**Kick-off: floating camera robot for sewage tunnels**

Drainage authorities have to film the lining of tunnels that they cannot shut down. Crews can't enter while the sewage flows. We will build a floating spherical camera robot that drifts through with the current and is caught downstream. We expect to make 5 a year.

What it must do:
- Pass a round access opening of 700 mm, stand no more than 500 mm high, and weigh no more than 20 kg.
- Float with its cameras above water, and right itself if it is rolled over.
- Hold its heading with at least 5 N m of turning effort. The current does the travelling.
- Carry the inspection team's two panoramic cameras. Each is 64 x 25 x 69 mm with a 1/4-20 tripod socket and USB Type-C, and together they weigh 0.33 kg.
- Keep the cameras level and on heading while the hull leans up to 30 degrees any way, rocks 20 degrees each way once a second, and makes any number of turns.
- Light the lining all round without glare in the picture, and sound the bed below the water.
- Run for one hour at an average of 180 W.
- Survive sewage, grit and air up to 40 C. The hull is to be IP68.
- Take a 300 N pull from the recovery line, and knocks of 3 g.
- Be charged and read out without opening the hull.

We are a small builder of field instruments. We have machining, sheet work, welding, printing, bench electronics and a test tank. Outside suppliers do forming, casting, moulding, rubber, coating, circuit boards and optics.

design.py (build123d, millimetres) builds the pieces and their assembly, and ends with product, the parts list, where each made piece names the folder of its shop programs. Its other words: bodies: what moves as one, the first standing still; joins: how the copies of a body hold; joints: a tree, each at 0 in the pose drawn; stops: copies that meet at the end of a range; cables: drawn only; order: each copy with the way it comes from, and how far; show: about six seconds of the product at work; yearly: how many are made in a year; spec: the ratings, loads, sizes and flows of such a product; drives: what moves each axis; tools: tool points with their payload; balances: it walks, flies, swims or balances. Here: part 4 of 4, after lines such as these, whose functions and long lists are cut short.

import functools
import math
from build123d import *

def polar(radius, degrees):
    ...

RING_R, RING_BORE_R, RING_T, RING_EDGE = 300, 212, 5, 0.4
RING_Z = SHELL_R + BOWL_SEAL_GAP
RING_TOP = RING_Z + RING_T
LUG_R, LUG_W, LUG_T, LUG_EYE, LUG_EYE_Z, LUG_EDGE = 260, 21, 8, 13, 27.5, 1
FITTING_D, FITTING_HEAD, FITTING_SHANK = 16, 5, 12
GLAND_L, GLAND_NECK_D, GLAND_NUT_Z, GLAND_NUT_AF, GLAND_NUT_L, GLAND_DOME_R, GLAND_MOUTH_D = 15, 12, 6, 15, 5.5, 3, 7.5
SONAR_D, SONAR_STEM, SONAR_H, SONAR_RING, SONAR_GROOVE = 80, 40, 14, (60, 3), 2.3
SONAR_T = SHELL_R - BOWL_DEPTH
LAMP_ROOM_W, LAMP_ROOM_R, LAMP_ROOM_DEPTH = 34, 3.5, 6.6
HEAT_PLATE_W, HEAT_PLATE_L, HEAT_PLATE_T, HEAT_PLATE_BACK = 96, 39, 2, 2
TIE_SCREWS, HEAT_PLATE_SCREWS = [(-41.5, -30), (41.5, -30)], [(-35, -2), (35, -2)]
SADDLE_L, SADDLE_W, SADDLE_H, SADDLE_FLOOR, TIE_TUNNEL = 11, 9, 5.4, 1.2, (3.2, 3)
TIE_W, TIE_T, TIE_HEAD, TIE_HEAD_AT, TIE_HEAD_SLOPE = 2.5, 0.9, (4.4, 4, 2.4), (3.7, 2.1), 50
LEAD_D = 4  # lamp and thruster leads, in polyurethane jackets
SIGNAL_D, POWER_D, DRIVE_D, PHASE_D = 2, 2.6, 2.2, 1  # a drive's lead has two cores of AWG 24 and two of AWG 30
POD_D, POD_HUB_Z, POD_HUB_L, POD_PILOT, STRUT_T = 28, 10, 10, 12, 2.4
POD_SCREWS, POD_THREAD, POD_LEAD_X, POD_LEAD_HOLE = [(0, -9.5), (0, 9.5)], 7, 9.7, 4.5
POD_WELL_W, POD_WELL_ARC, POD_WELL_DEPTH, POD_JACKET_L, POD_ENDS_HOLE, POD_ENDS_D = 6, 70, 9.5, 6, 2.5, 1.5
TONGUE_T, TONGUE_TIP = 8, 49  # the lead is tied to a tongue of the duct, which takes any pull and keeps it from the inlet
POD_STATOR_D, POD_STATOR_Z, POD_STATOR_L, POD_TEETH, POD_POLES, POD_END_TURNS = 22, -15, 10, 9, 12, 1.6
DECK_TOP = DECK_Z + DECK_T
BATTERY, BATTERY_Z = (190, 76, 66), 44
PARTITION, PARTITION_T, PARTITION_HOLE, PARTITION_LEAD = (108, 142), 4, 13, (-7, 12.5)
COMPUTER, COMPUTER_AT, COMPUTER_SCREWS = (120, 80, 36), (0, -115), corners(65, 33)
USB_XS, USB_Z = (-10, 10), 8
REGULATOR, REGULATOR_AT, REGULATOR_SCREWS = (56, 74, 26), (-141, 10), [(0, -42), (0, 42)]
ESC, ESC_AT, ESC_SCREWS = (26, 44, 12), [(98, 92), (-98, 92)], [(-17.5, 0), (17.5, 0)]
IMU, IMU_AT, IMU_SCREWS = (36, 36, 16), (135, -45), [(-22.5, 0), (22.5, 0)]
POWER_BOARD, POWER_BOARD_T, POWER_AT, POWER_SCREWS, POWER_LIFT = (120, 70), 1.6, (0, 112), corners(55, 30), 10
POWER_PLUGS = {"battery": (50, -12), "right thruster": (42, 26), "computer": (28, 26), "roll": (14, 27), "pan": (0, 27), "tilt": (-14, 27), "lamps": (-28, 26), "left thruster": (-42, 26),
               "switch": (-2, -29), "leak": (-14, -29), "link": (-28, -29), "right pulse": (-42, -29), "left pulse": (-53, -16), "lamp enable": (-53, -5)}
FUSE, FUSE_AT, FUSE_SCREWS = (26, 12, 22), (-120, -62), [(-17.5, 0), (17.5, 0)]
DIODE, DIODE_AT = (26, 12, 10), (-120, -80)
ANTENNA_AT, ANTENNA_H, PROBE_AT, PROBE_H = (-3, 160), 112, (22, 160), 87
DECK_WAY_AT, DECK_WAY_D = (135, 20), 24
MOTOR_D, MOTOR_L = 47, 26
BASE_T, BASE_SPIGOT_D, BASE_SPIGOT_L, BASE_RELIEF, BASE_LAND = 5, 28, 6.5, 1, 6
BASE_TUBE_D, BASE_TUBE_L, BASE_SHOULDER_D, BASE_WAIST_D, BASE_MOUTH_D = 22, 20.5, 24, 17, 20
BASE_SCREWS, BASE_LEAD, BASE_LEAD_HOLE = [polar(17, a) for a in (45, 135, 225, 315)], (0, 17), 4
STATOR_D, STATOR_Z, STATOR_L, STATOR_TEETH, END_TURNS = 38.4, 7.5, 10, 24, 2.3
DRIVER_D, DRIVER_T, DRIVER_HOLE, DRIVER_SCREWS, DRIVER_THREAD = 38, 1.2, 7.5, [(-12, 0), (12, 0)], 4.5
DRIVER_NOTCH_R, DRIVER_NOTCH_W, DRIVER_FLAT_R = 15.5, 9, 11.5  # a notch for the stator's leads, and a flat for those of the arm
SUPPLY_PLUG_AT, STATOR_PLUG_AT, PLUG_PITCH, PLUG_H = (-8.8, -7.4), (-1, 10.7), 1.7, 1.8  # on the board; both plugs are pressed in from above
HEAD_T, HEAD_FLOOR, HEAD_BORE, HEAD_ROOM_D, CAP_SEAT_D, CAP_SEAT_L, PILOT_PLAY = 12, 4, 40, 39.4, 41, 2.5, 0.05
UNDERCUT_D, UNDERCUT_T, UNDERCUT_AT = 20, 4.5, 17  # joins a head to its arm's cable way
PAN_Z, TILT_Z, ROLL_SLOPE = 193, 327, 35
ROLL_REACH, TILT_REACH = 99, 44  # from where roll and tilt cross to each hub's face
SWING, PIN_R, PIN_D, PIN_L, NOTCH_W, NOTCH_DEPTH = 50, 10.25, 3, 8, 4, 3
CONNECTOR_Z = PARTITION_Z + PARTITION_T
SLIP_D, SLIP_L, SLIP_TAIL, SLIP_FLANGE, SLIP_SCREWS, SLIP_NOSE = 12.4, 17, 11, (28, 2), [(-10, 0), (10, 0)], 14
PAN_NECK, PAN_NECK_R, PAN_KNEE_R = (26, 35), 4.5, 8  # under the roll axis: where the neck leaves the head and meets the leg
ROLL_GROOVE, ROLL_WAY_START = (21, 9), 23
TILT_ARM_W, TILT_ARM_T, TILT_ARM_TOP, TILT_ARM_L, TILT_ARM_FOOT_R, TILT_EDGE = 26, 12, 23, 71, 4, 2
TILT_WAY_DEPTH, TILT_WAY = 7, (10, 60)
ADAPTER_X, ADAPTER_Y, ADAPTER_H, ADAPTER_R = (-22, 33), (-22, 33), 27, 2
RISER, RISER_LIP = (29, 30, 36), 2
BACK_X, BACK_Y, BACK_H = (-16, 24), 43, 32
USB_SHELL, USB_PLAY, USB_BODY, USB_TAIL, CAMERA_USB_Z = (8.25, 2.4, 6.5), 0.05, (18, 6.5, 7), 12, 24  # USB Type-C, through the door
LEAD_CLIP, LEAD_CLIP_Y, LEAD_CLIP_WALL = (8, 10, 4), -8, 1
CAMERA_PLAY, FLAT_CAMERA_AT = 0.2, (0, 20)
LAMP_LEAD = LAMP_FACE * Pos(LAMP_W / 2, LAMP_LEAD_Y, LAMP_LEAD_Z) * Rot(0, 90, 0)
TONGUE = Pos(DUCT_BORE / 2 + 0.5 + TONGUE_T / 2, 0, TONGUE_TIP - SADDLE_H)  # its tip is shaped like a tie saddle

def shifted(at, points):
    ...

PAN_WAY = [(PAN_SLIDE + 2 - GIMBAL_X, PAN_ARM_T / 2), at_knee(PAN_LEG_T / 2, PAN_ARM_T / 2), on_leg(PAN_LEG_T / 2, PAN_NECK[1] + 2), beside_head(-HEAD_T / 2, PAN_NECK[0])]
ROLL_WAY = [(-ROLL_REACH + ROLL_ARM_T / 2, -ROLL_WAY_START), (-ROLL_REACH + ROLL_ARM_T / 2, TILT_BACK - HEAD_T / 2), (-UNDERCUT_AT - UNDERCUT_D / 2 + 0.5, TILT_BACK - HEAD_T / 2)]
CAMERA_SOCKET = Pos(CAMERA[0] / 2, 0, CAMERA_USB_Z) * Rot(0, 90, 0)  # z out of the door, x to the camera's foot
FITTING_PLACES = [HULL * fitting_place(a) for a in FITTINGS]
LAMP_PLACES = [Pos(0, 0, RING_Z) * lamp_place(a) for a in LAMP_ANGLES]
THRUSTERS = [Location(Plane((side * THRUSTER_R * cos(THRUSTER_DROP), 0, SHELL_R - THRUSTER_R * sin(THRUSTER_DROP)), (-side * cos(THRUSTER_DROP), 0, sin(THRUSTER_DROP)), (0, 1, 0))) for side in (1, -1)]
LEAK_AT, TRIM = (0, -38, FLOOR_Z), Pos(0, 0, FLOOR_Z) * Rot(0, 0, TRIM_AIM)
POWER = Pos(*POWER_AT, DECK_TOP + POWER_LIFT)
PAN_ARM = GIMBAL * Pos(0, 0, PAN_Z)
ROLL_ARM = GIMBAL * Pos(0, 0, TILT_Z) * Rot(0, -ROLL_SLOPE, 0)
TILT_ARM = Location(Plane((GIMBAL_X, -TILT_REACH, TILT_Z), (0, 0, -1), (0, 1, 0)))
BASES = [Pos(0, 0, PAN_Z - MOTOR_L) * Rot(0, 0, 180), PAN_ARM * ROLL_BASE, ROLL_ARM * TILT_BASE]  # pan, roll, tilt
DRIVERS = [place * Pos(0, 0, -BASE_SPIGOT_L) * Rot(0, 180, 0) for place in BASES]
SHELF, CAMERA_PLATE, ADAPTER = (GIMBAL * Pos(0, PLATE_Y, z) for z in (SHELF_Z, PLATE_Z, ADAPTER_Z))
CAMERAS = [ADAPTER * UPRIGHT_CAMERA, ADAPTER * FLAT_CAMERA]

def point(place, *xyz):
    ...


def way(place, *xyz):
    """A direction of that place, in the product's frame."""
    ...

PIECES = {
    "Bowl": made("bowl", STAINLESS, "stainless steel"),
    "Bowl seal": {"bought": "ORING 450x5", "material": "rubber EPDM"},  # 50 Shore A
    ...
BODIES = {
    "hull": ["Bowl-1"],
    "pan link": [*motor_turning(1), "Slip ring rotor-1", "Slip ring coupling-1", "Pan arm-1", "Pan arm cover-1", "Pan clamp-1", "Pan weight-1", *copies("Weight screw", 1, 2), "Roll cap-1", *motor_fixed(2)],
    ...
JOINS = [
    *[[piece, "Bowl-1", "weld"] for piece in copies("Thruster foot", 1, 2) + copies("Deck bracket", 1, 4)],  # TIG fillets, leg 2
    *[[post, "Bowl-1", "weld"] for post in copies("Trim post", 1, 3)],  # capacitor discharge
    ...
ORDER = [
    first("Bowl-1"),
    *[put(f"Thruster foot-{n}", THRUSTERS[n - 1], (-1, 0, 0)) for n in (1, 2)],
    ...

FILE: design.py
# ---------------------------------------------------------------- Cables
def cable(d, finish, *runs, bend=3.3):
    """Straight runs joined by round bends of so many diameters' radius, where there is room. A run is a body and its corners."""
    spots = [(body, Vector(p)) for body, points in runs for p in points]
    ways = [(b - a).normalized() for (_, a), (_, b) in zip(spots, spots[1:])]
    lengths = [(b - a).length for (_, a), (_, b) in zip(spots, spots[1:])]
    turns = [0, *(math.tan(math.acos(max(-1, min(1, a.dot(b)))) / 2) for a, b in zip(ways, ways[1:])), 0]
    room = [0.98 * length / max(a + b, 1e-6) for length, a, b in zip(lengths, turns, turns[1:])]
    through = [(*spots[0], ways[0])]
    for k in range(1, len(spots) - 1):
        body, p = spots[k]
        back = turns[k] * min(room[k - 1], room[k], bend * d)
        through += [(body, p - ways[k - 1] * back, ways[k - 1]), (body, p + ways[k] * back, ways[k])] if back > 0.05 else [(body, p, ways[k])]
    through.append((*spots[-1], ways[-1]))
    return {"d": d, "finish": finish, "through": [[body, [round(v, 2) for v in p], [round(v, 4) for v in w]] for body, p, w in through]}


def lead(d, finish, *points):
    return cable(d, finish, ("hull", points), bend=6)


def hanging_lead(*points):
    return cable(LEAD_D, JACKET, ("hull", points), bend=15)


def points(place, *spots):
    return [point(place, *p) for p in spots]


def plug(name, rise, aside=0):
    """Out of a socket of the power board, and up to the first bend."""
    x, y = POWER_PLUGS[name]
    return points(POWER, (x + aside, y, POWER_BOARD_T + 1), (x + aside, y, POWER_BOARD_T + rise))


def pair(d, name, rise, *route):
    return [lead(d, finish, *plug(name, rise, aside), *[(x, y + aside, z + aside) for x, y, z in route]) for finish, aside in ((RED, -0.7 * d), (JACKET, 0.7 * d))]


def from_fitting(k, length=30):
    return points(FITTING_PLACES[k], (0, 0, -FITTING_SHANK), (0, 0, -length))


RED, JACKET = "red rubber", "black rubber"
TIE_Z = -HEAT_PLATE_T - SADDLE_H - LEAD_D / 2
_, POTTING_Y, POTTING_Z = LAMP_LEAD.position
INNER_Y, OUTER_Y, TIE_Y = POTTING_Y + LEAD_D / 2 + 0.05, POTTING_Y - LEAD_D / 2 - 0.05, TIE_SCREWS[0][1]
LAMP_IN = [(-56, TIE_Y, TIE_Z), (52, TIE_Y, TIE_Z), (72, -17, TIE_Z), (70, 0, POTTING_Z), (42, INNER_Y, POTTING_Z), (LAMP_ROOM_W / 2 - 1, INNER_Y, POTTING_Z)]
LAMP_OUT = [(LAMP_ROOM_W / 2 - 1, OUTER_Y, POTTING_Z), (44, OUTER_Y, POTTING_Z), (73, -14, POTTING_Z), (88, -2, TIE_Z)]
COMPUTER_RIGHT, COMPUTER_LEFT = ([(side * (COMPUTER[0] / 2 + 2), COMPUTER_AT[1] + y, DECK_TOP + 14) for y in (22, 0, -22)] for side in (1, -1))
(FUSE_IN, FUSE_OUT), (DIODE_OUT, DIODE_IN) = ([(at[0] + x, at[1], DECK_TOP + size[2]) for x in (-8, 8)] for at, size in ((FUSE_AT, FUSE), (DIODE_AT, DIODE)))
REGULATOR_IN, REGULATOR_OUT = (REGULATOR_AT[1] + side * REGULATOR[1] / 2 for side in (1, -1))
UNDER_PARTITION, SLIP_END, SLIP_TIP = DECK_TOP + 6, CONNECTOR_Z - SLIP_TAIL, CONNECTOR_Z + SLIP_L + SLIP_NOSE
DRIVER_TOP = -BASE_SPIGOT_L - DRIVER_T
# The four leads from the slip ring's rotor: diameter, place in the pan shaft, and place across the pan arm's way
PAN_LEADS = {"tilt": (DRIVE_D, (1, -1.1), -1.3), "roll": (DRIVE_D, (1, 1.1), 5), "upright": (SIGNAL_D, (-1.1, -1), 0.85), "flat": (SIGNAL_D, (-1.1, 1), 2.85)}
# The three that go on: place in the roll shaft, and across the roll arm's way
ROLL_LEADS = {"tilt": ((-1.3, 0), 2.7), "upright": ((0.65, 1.15), 0.5), "flat": ((0.65, -1.15), -1.6)}
TILT_LEADS = {"IMU": -145, "flat": 95, "upright": -25}  # their angles in the tilt shaft
STATOR_LOOP_X, STATOR_LOOP_Y, STATOR_LOOP_Z = (-6.7, -14.3), 1.2, 3.6  # over a driver board: 40 mm of slack, so that its plug can be mated outside the head
THRUSTER_LEAD_RISE = [(150, 30, 170), (-125, 30, 185)]
THRUSTER_LEAD_SAG = [[(230, 30, 130), (211, 48, 100)], [(-219, 38, 130)]]
SPARE_LOOP = [(105 + x, 128 - k * 1.5, 190 + z) for k, (x, z) in enumerate(polar(54, 22.5 - 45 * step) for step in range(2, 10))]
SPARE_COIL = [(112 + x, 72 + y, 158 + k + 0.35 * y) for k, (x, y) in enumerate(polar(44, 45 * step) for step in range(1, 23))]


def into(socket_at, length=25):
    x, y, z = socket_at
    return [(x + math.copysign(length, x), y, z), socket_at]


def thruster_leads(k):
    """From a speed controller through its gland, down the bowl, over the duct's tongue and into the resin; then the winding's ends."""
    (x, y), place, upward = ESC_AT[k], THRUSTERS[k], (1, -1)[k]
    over_tongue, jacket_end = TONGUE_TIP + LEAD_D / 2, POD_HUB_Z - POD_JACKET_L
    yield hanging_lead((x, y - ESC[1] / 2, DECK_TOP + 6), (x, y - 42, DECK_TOP + 6), THRUSTER_LEAD_RISE[k], *points(FITTING_PLACES[1 + k], *[(0, 0, z) for z in (-40, -FITTING_SHANK, GLAND_L - 1, GLAND_L + 17)]),
                       *THRUSTER_LEAD_SAG[k], *points(place, (45, upward * 20, over_tongue), (45, 0, over_tongue), (TONGUE.position.X + TIE_W / 2, 0, over_tongue),
                                                      *[(POD_LEAD_X, 0, z) for z in (over_tongue, over_tongue - 13, jacket_end)]))
    yield lead(POD_ENDS_D, "copper", *points(place, (POD_LEAD_X, 0, jacket_end), (POD_LEAD_X, 0, POD_STATOR_Z + POD_STATOR_L + POD_END_TURNS)))


def raised(spot, rise):
    return (*spot[:2], spot[2] + rise)


def to_gimbal(name, aside):
    """From the power board, under the partition plate."""
    return [*plug(name, 40), (aside, 88, 164), (aside, 75, UNDER_PARTITION)]


def through_notch(k, aside):
    return point(BASES[k], aside, -HEAD_ROOM_D / 2, DRIVER_TOP + 1)


def supply_plug(k):
    """Along a driver board, into its supply plug."""
    return points(DRIVERS[k], *[(SUPPLY_PLUG_AT[0], y, DRIVER_T + DRIVE_D / 2) for y in (-DRIVER_NOTCH_R, SUPPLY_PLUG_AT[1])])


def into_socket(k, aside):
    return [through_notch(k, aside), *supply_plug(k)]


def stator_leads(body, driver):
    """Three wires from the winding, through their sleeve and the board's notch, in a loop to their plug."""
    for side in (-1, 0, 1):
        (x, y), apart, pin_y = shifted(BASE_LEAD, [polar(0.7, 250 + 120 * side)])[0], 1.1 * PHASE_D * side, STATOR_PLUG_AT[1] + side * PLUG_PITCH
        near_x, far_x, loop_y, mouth_z = STATOR_LOOP_X[0] + 0.7 * apart, STATOR_LOOP_X[1] - apart, STATOR_LOOP_Y - apart, DRIVER_T + PLUG_H - PHASE_D / 2
        yield cable(PHASE_D, RED, (body, points(driver, (x, y, END_TURNS - STATOR_Z - BASE_SPIGOT_L), (x, y, STATOR_LOOP_Z), (near_x, loop_y, STATOR_LOOP_Z), (far_x, loop_y, STATOR_LOOP_Z),
                                                (far_x, pin_y, mouth_z + 0.5), (STATOR_PLUG_AT[0], pin_y, mouth_z))))


def into_shaft(k, aside, spot):
    """In an arch over a driver board's slit, and into the hollow shaft."""
    return [through_notch(k, aside), *points(BASES[k], (0.85 * aside, 1.5 - DRIVER_NOTCH_R, DRIVER_TOP - 4), (*spot, DRIVER_TOP - 4.6), (*spot, 0))]


def out_of_tilt_shaft(name, *route):
    return "tilt link", [point(BASES[2], *polar(1.3, TILT_LEADS[name]), MOTOR_L), *route]


def to_camera(k, rise, *route):
    """Round the adapter, through its clip, and into a camera's plug."""
    x, y, z = ADAPTER_X[0] - LEAD_CLIP_WALL - SIGNAL_D / 2, ADAPTER_Y[0] - 8, FLAT_CAMERA_AT[1] + rise
    return [*points(ADAPTER, (0, y - 6, z), (x, y, z), (x, LEAD_CLIP_Y + LEAD_CLIP[1], z), *route), *points(CAMERAS[k] * CAMERA_SOCKET, *[(USB_TAIL + out, 0, USB_BODY[2] / 2) for out in (9, 0)])]


def gimbal_lead(name, *route):
    """From the slip ring's rotor to the roll driver, the tilt driver or a camera."""
    d, (x, y), aside = PAN_LEADS[name]
    knee_x, knee_z = PAN_WAY[1]
    runs = [("pan link", [(x, y, SLIP_TIP), (x, y, PAN_Z + knee_z + x + 0.5), *points(PAN_ARM, (knee_x + 12, aside, knee_z), (knee_x, aside, knee_z), (PAN_WAY[2][0], aside, PAN_WAY[2][1])),
                          point(BASES[1], aside, -PAN_NECK[0], -HEAD_FLOOR - 2), *(into_shaft(1, aside, ROLL_LEADS[name][0]) if name in ROLL_LEADS else into_socket(1, aside))])]
    if name in ROLL_LEADS:
        (y, z), aside = ROLL_LEADS[name]
        x = ROLL_WAY[0][0] + y + 1.1
        runs.append(("roll link", [*points(ROLL_ARM, (-ROLL_REACH - 4, y, z), (x, y, z), (x, -ROLL_WAY_START, z), (*ROLL_WAY[1], aside), (-UNDERCUT_AT - UNDERCUT_D / 2, ROLL_WAY[1][1] + 1, aside)),
                                   *(into_shaft(2, aside, polar(1.3, TILT_LEADS[name])) if route else into_socket(2, aside))]))
    return cable(d, JACKET, *runs, *([out_of_tilt_shaft(name, *route)] if route else []), bend=3.1)


# Rails: pack 14.8 V (16.8 V full), 40 A -> relay on the power board, which the main switch holds in: opening it cuts every drive.
#   thrusters   2 x 14.8 V, fuse 15 A, 12 A peak: board -> speed controller -> penetrator -> stator; a pulse lead from the watchdog to each controller.
#               Their full thrust is used opposed, against spin; the watchdog holds their common thrust to 8 N, so that the ring stays out of the water
#   lamps       14.8 V, fuse 7.5 A -> regulator, 28 V 2 A -> penetrator -> eight LED boards, looped from one to the next
#   pan         14.8 V, fuse 4 A, 3.3 A peak (the pack's voltage on a 4.5 ohm stator): board -> pan driver -> stator
#   roll, tilt  the same, each on a fuse and a lead of its own: board -> slip ring, two ways of 2 A for each pole -> driver -> stator.
#               These three leads also carry the serial bus, which takes two ways of the slip ring; the drivers answer in turn, each through a diode.
#               Each reads its magnet by two Hall sensors; plugs go on once a lead is through its shafts or its sleeve
#   cradle IMU  14.8 V, fuse 0.25 A: the tilt driver feeds it, reads it on an I2C line of its own, and sends its data on with the tilt angle
#   cameras     2 x USB 2.0, 5 V, 1 A, supply and video: computer -> slip ring, four ways each -> roll and tilt shafts -> camera
#   charging    16.8 V, 4 A: two-pin socket -> diode, which keeps its pins dead -> fuse 5 A -> the pack's charging port
#   computer    14.8 V, fuse 3 A, 1.7 A with the cameras; it feeds and reads hull IMU, sonar and humidity probe, commands the watchdog and the drivers,
#               and sends the video out by the antenna and the data socket
#   watchdog    5 V, 50 mA, made on the power board; it reads the leak probe and sets the thrusters to neutral when the computer falls silent
# A black lead holds all the cores that its unit needs; their plugs are not drawn
CABLES = [
    *pair(3.5, "battery", 34, (88, 40, 158), (88, 5, 150), (88, 5, BATTERY_Z + BATTERY[2])),
    *pair(POWER_D, "right thruster", 46, (80, 146, 160), (98, 146, DECK_TOP + 6), (98, ESC_AT[0][1] + ESC[1] / 2, DECK_TOP + 6)),
    *pair(POWER_D, "left thruster", 20, (-78, 144, 140), (-98, 146, DECK_TOP + 6), (-98, ESC_AT[1][1] + ESC[1] / 2, DECK_TOP + 6)),
    *pair(SIGNAL_D, "lamps", 27, (-70, 76, 150), (-130, 74, DECK_TOP + 12), (-130, REGULATOR_IN, DECK_TOP + 12)),
    *pair(SIGNAL_D, "computer", 56, (72, 100, 170), (76, -60, 140), *into(COMPUTER_RIGHT[0], 16)),
    lead(SIGNAL_D, JACKET, *plug("right pulse", 16), (-20, 70, 143), (70, 62, 143), (90, 52, DECK_TOP + 6), (90, ESC_AT[0][1] - ESC[1] / 2, DECK_TOP + 6)),
    lead(SIGNAL_D, JACKET, *plug("left pulse", 14), (-72, 106, 138), (-72, 106, DECK_TOP + 6), (ESC_AT[1][0] + ESC[0] / 2, 106, DECK_TOP + 6)),
    lead(SIGNAL_D, JACKET, *plug("lamp enable", 20), (-100, 82, 143), (-150, 70, DECK_TOP + 10), (-150, REGULATOR_IN, DECK_TOP + 10)),
    lead(SIGNAL_D, JACKET, *plug("link", 22), (-50, 50, 144), (-84, -70, 140), *into(COMPUTER_LEFT[0], 20)),
    lead(SIGNAL_D, JACKET, *from_fitting(3), (160, -40, 160), (66, 46, 158), *plug("switch", 32)[::-1]),
    lead(SIGNAL_D, JACKET, (7, LEAK_AT[1], LEAK_AT[2] + 2.5), (25, LEAK_AT[1], LEAK_AT[2] + 4), (104, -52, 45), (DECK_WAY_AT[0], DECK_WAY_AT[1] + 6, 70), (DECK_WAY_AT[0], DECK_WAY_AT[1] + 6, 135), (60, 60, 152), *plug("leak", 28)[::-1]),
    hanging_lead((0, 0, SONAR_T + SONAR_H), (0, 0, SONAR_T + SONAR_H + 13), (88, -60, SONAR_T + SONAR_H + 13), (128, -34, 58), (DECK_WAY_AT[0], DECK_WAY_AT[1] - 4, 85), (DECK_WAY_AT[0], DECK_WAY_AT[1] - 4, 140), (165, 60, 156),
         *SPARE_COIL, (130, -10, 170), (110, -80, 145), *into(COMPUTER_RIGHT[1], 42)),
    hanging_lead(*from_fitting(4, 42), (178, 70, 165), (150, 132, 152), *SPARE_LOOP, (160, 70, 150), (158, -20, 150), (125, -110, 145), *into(COMPUTER_RIGHT[2], 40)),
    lead(POWER_D, JACKET, *from_fitting(5), (-150, -70, 165), raised(DIODE_IN, 36), DIODE_IN),
    lead(POWER_D, JACKET, DIODE_OUT, raised(DIODE_OUT, 24), raised(FUSE_IN, 12), FUSE_IN),
    lead(POWER_D, JACKET, FUSE_OUT, raised(FUSE_OUT, 18), (-88, -20, FUSE_OUT[2] + 18), (-88, -20, BATTERY_Z + BATTERY[2])),
    lead(SIGNAL_D, JACKET, (IMU_AT[0], IMU_AT[1] - IMU[1] / 2, DECK_TOP + 8), (IMU_AT[0], -84, DECK_TOP + 8), (COMPUTER[0] / 2 + 14, -84, DECK_TOP + 8), (COMPUTER[0] / 2, -84, DECK_TOP + 8)),
    lead(SIGNAL_D, JACKET, (PROBE_AT[0] - 5, PROBE_AT[1], DECK_TOP + 4), (PROBE_AT[0] - 13, PROBE_AT[1], DECK_TOP + 4), (2, 169, DECK_TOP + 4), (-12, 169, DECK_TOP + 4), (-70, 156, DECK_TOP + 4),
         (-120, 131, 126), (-175, 55, 124), (-175, -60, 134), *into(COMPUTER_LEFT[1], 40)),
    lead(SIGNAL_D, JACKET, (ANTENNA_AT[0] - 5, ANTENNA_AT[1], DECK_TOP + 9), (-70, ANTENNA_AT[1], DECK_TOP + 9), (-122, 134, 130), (-178, 55, 130), (-178, -60, 140), *into(COMPUTER_LEFT[2], 45)),
    *thruster_leads(0), *thruster_leads(1),
    lead(LEAD_D, JACKET, (REGULATOR_AT[0] - 8, REGULATOR_OUT, DECK_TOP + 12), (REGULATOR_AT[0] - 8, -90, DECK_TOP + 12), (-60, -150, 180), *points(FITTING_PLACES[0], (0, 0, -45), (0, 0, GLAND_L - 1), (0, 0, GLAND_L + 10)),
         (22, -268, RING_Z - 5), *points(LAMP_PLACES[0], *LAMP_IN)),
    *[lead(LEAD_D, JACKET, *points(a, *LAMP_OUT), *points(b, *LAMP_IN)) for a, b in zip(LAMP_PLACES, LAMP_PLACES[1:])],
    lead(DRIVE_D, JACKET, *to_gimbal("pan", PARTITION_LEAD[0]), (*PARTITION_LEAD, UNDER_PARTITION), (*PARTITION_LEAD, CONNECTOR_Z + 4), *supply_plug(0)),
    *[lead(DRIVE_D, JACKET, *to_gimbal(name, 3 * side), (3 * side, 2, UNDER_PARTITION), (3 * side, 2, SLIP_END)) for name, side in (("roll", 1), ("tilt", -1))],
    *[lead(SIGNAL_D, JACKET, (x, COMPUTER_AT[1] + COMPUTER[1] / 2 + 2, DECK_TOP + USB_Z), (x, -45, UNDER_PARTITION), (x / 5, -3, UNDER_PARTITION), (x / 5, -3, SLIP_END)) for x in USB_XS],
    gimbal_lead("roll"), gimbal_lead("tilt"),
    gimbal_lead("upright", *to_camera(0, 1.05, (ADAPTER_X[0] - 2, BACK_Y - 7.5, BACK_H + 5))),
    gimbal_lead("flat", *to_camera(1, -1.05)),
    cable(SIGNAL_D, JACKET, ("roll link", points(BASES[2] * Rot(0, 0, TILT_LEADS["IMU"]), (11, 0, DRIVER_TOP - 1.5), (1.3, 0, DRIVER_TOP - 4.8), (1.3, 0, 0))),
          out_of_tilt_shaft("IMU", *points(TILT_ARM, (1.3, 0, TILT_ARM_T - 3), (TILT_WAY[1], 0, TILT_ARM_T - 3), (TILT_WAY[1], 0, TILT_ARM_T + 4)))),
    *[wire for body, driver in zip(BODIES, DRIVERS) for wire in stator_leads(body, driver)],
]

GIMBAL_JOINTS = (("pan", "hull", "pan link", None), ("roll", "pan link", "roll link", SWING), ("tilt", "roll link", "tilt link", SWING))
THRUSTER_JOINTS = (("right propeller", "right rotor"), ("left propeller", "left rotor"))

product = {
    "name": "Floating spherical tunnel camera robot",
    "yearly": 5,
    "pieces": PIECES,
    "bodies": BODIES,
    "joins": JOINS,
    "joints": [*[{"name": name, "type": "hinge", "on": on, "moves": moves, "at": point(place, 0, 0, BASE_TUBE_L / 2), "axis": way(place, 0, 0, 1), **({"range": [-swing, swing]} if swing else {})}
                 for (name, on, moves, swing), place in zip(GIMBAL_JOINTS, BASES)],
               *[{"name": name, "type": "hinge", "on": "hull", "moves": moves, "at": point(place, 0, 0, 0), "axis": [0, 1, 0]} for (name, moves), place in zip(THRUSTER_JOINTS, THRUSTERS)]],
    "stops": [{"joint": name, "at": side * SWING, "between": [f"Stop pin-{n}", f"Motor base-{n + 1}"]} for n, name in enumerate(("roll", "tilt"), 1) for side in (-1, 1)],
    "drives": [*[{"joint": joint[0], "by": [f"Gimbal stator-{n}", f"Gimbal rotor-{n}"], "rated": 0.25, "peak": 0.5, "speed": 360, "brake": False} for n, joint in enumerate(GIMBAL_JOINTS, 1)],
               *[{"joint": joint[0], "by": [f"Thruster stator-{n}", f"Thruster rotor-{n}"], "rated": 0.1, "peak": 0.2, "speed": 36000, "brake": False} for n, joint in enumerate(THRUSTER_JOINTS, 1)]],
    "tools": [{"on": "Camera adapter-1", "at": point(ADAPTER, 0, 0, RISER[2]), "payload_kg": 0.33}],
    "balances": True,  # it swims: it floats on its bowl, and its low centre of gravity rights it
    "cables": CABLES,
    "order": ORDER,
    "show": [{"light": True, "move": {"right propeller": 720, "left propeller": -720}, "seconds": 1, "steady": True},
             {"move": {"pan": 120, "roll": 30, "tilt": -35, "right propeller": 1800, "left propeller": -1800}, "seconds": 1.5},
             {"move": {"pan": 240, "roll": -30, "tilt": 35, "right propeller": 2880, "left propeller": -720}, "seconds": 2},
             {"move": {"pan": 360, "roll": 0, "tilt": 0, "right propeller": 3960, "left propeller": -1800}, "seconds": 1.5}],
    "spec": {"grams": 15000,
             "size": [2 * RING_R, 2 * RING_R, 454], "volts": 14.8, "watts": 180, "ip": 68, "run_hours": 1,
             "loads": [{"on": "Lifting lug-1", "newtons": 300, "way": [0, 0, 1], "at": [LUG_R, 0, RING_TOP + LUG_EYE_Z + LUG_EYE / 2]},
                       *[{"on": f"Duct-{n}", "newtons": 15, "way": [0, 1, 0]} for n in (1, 2)]]},
}
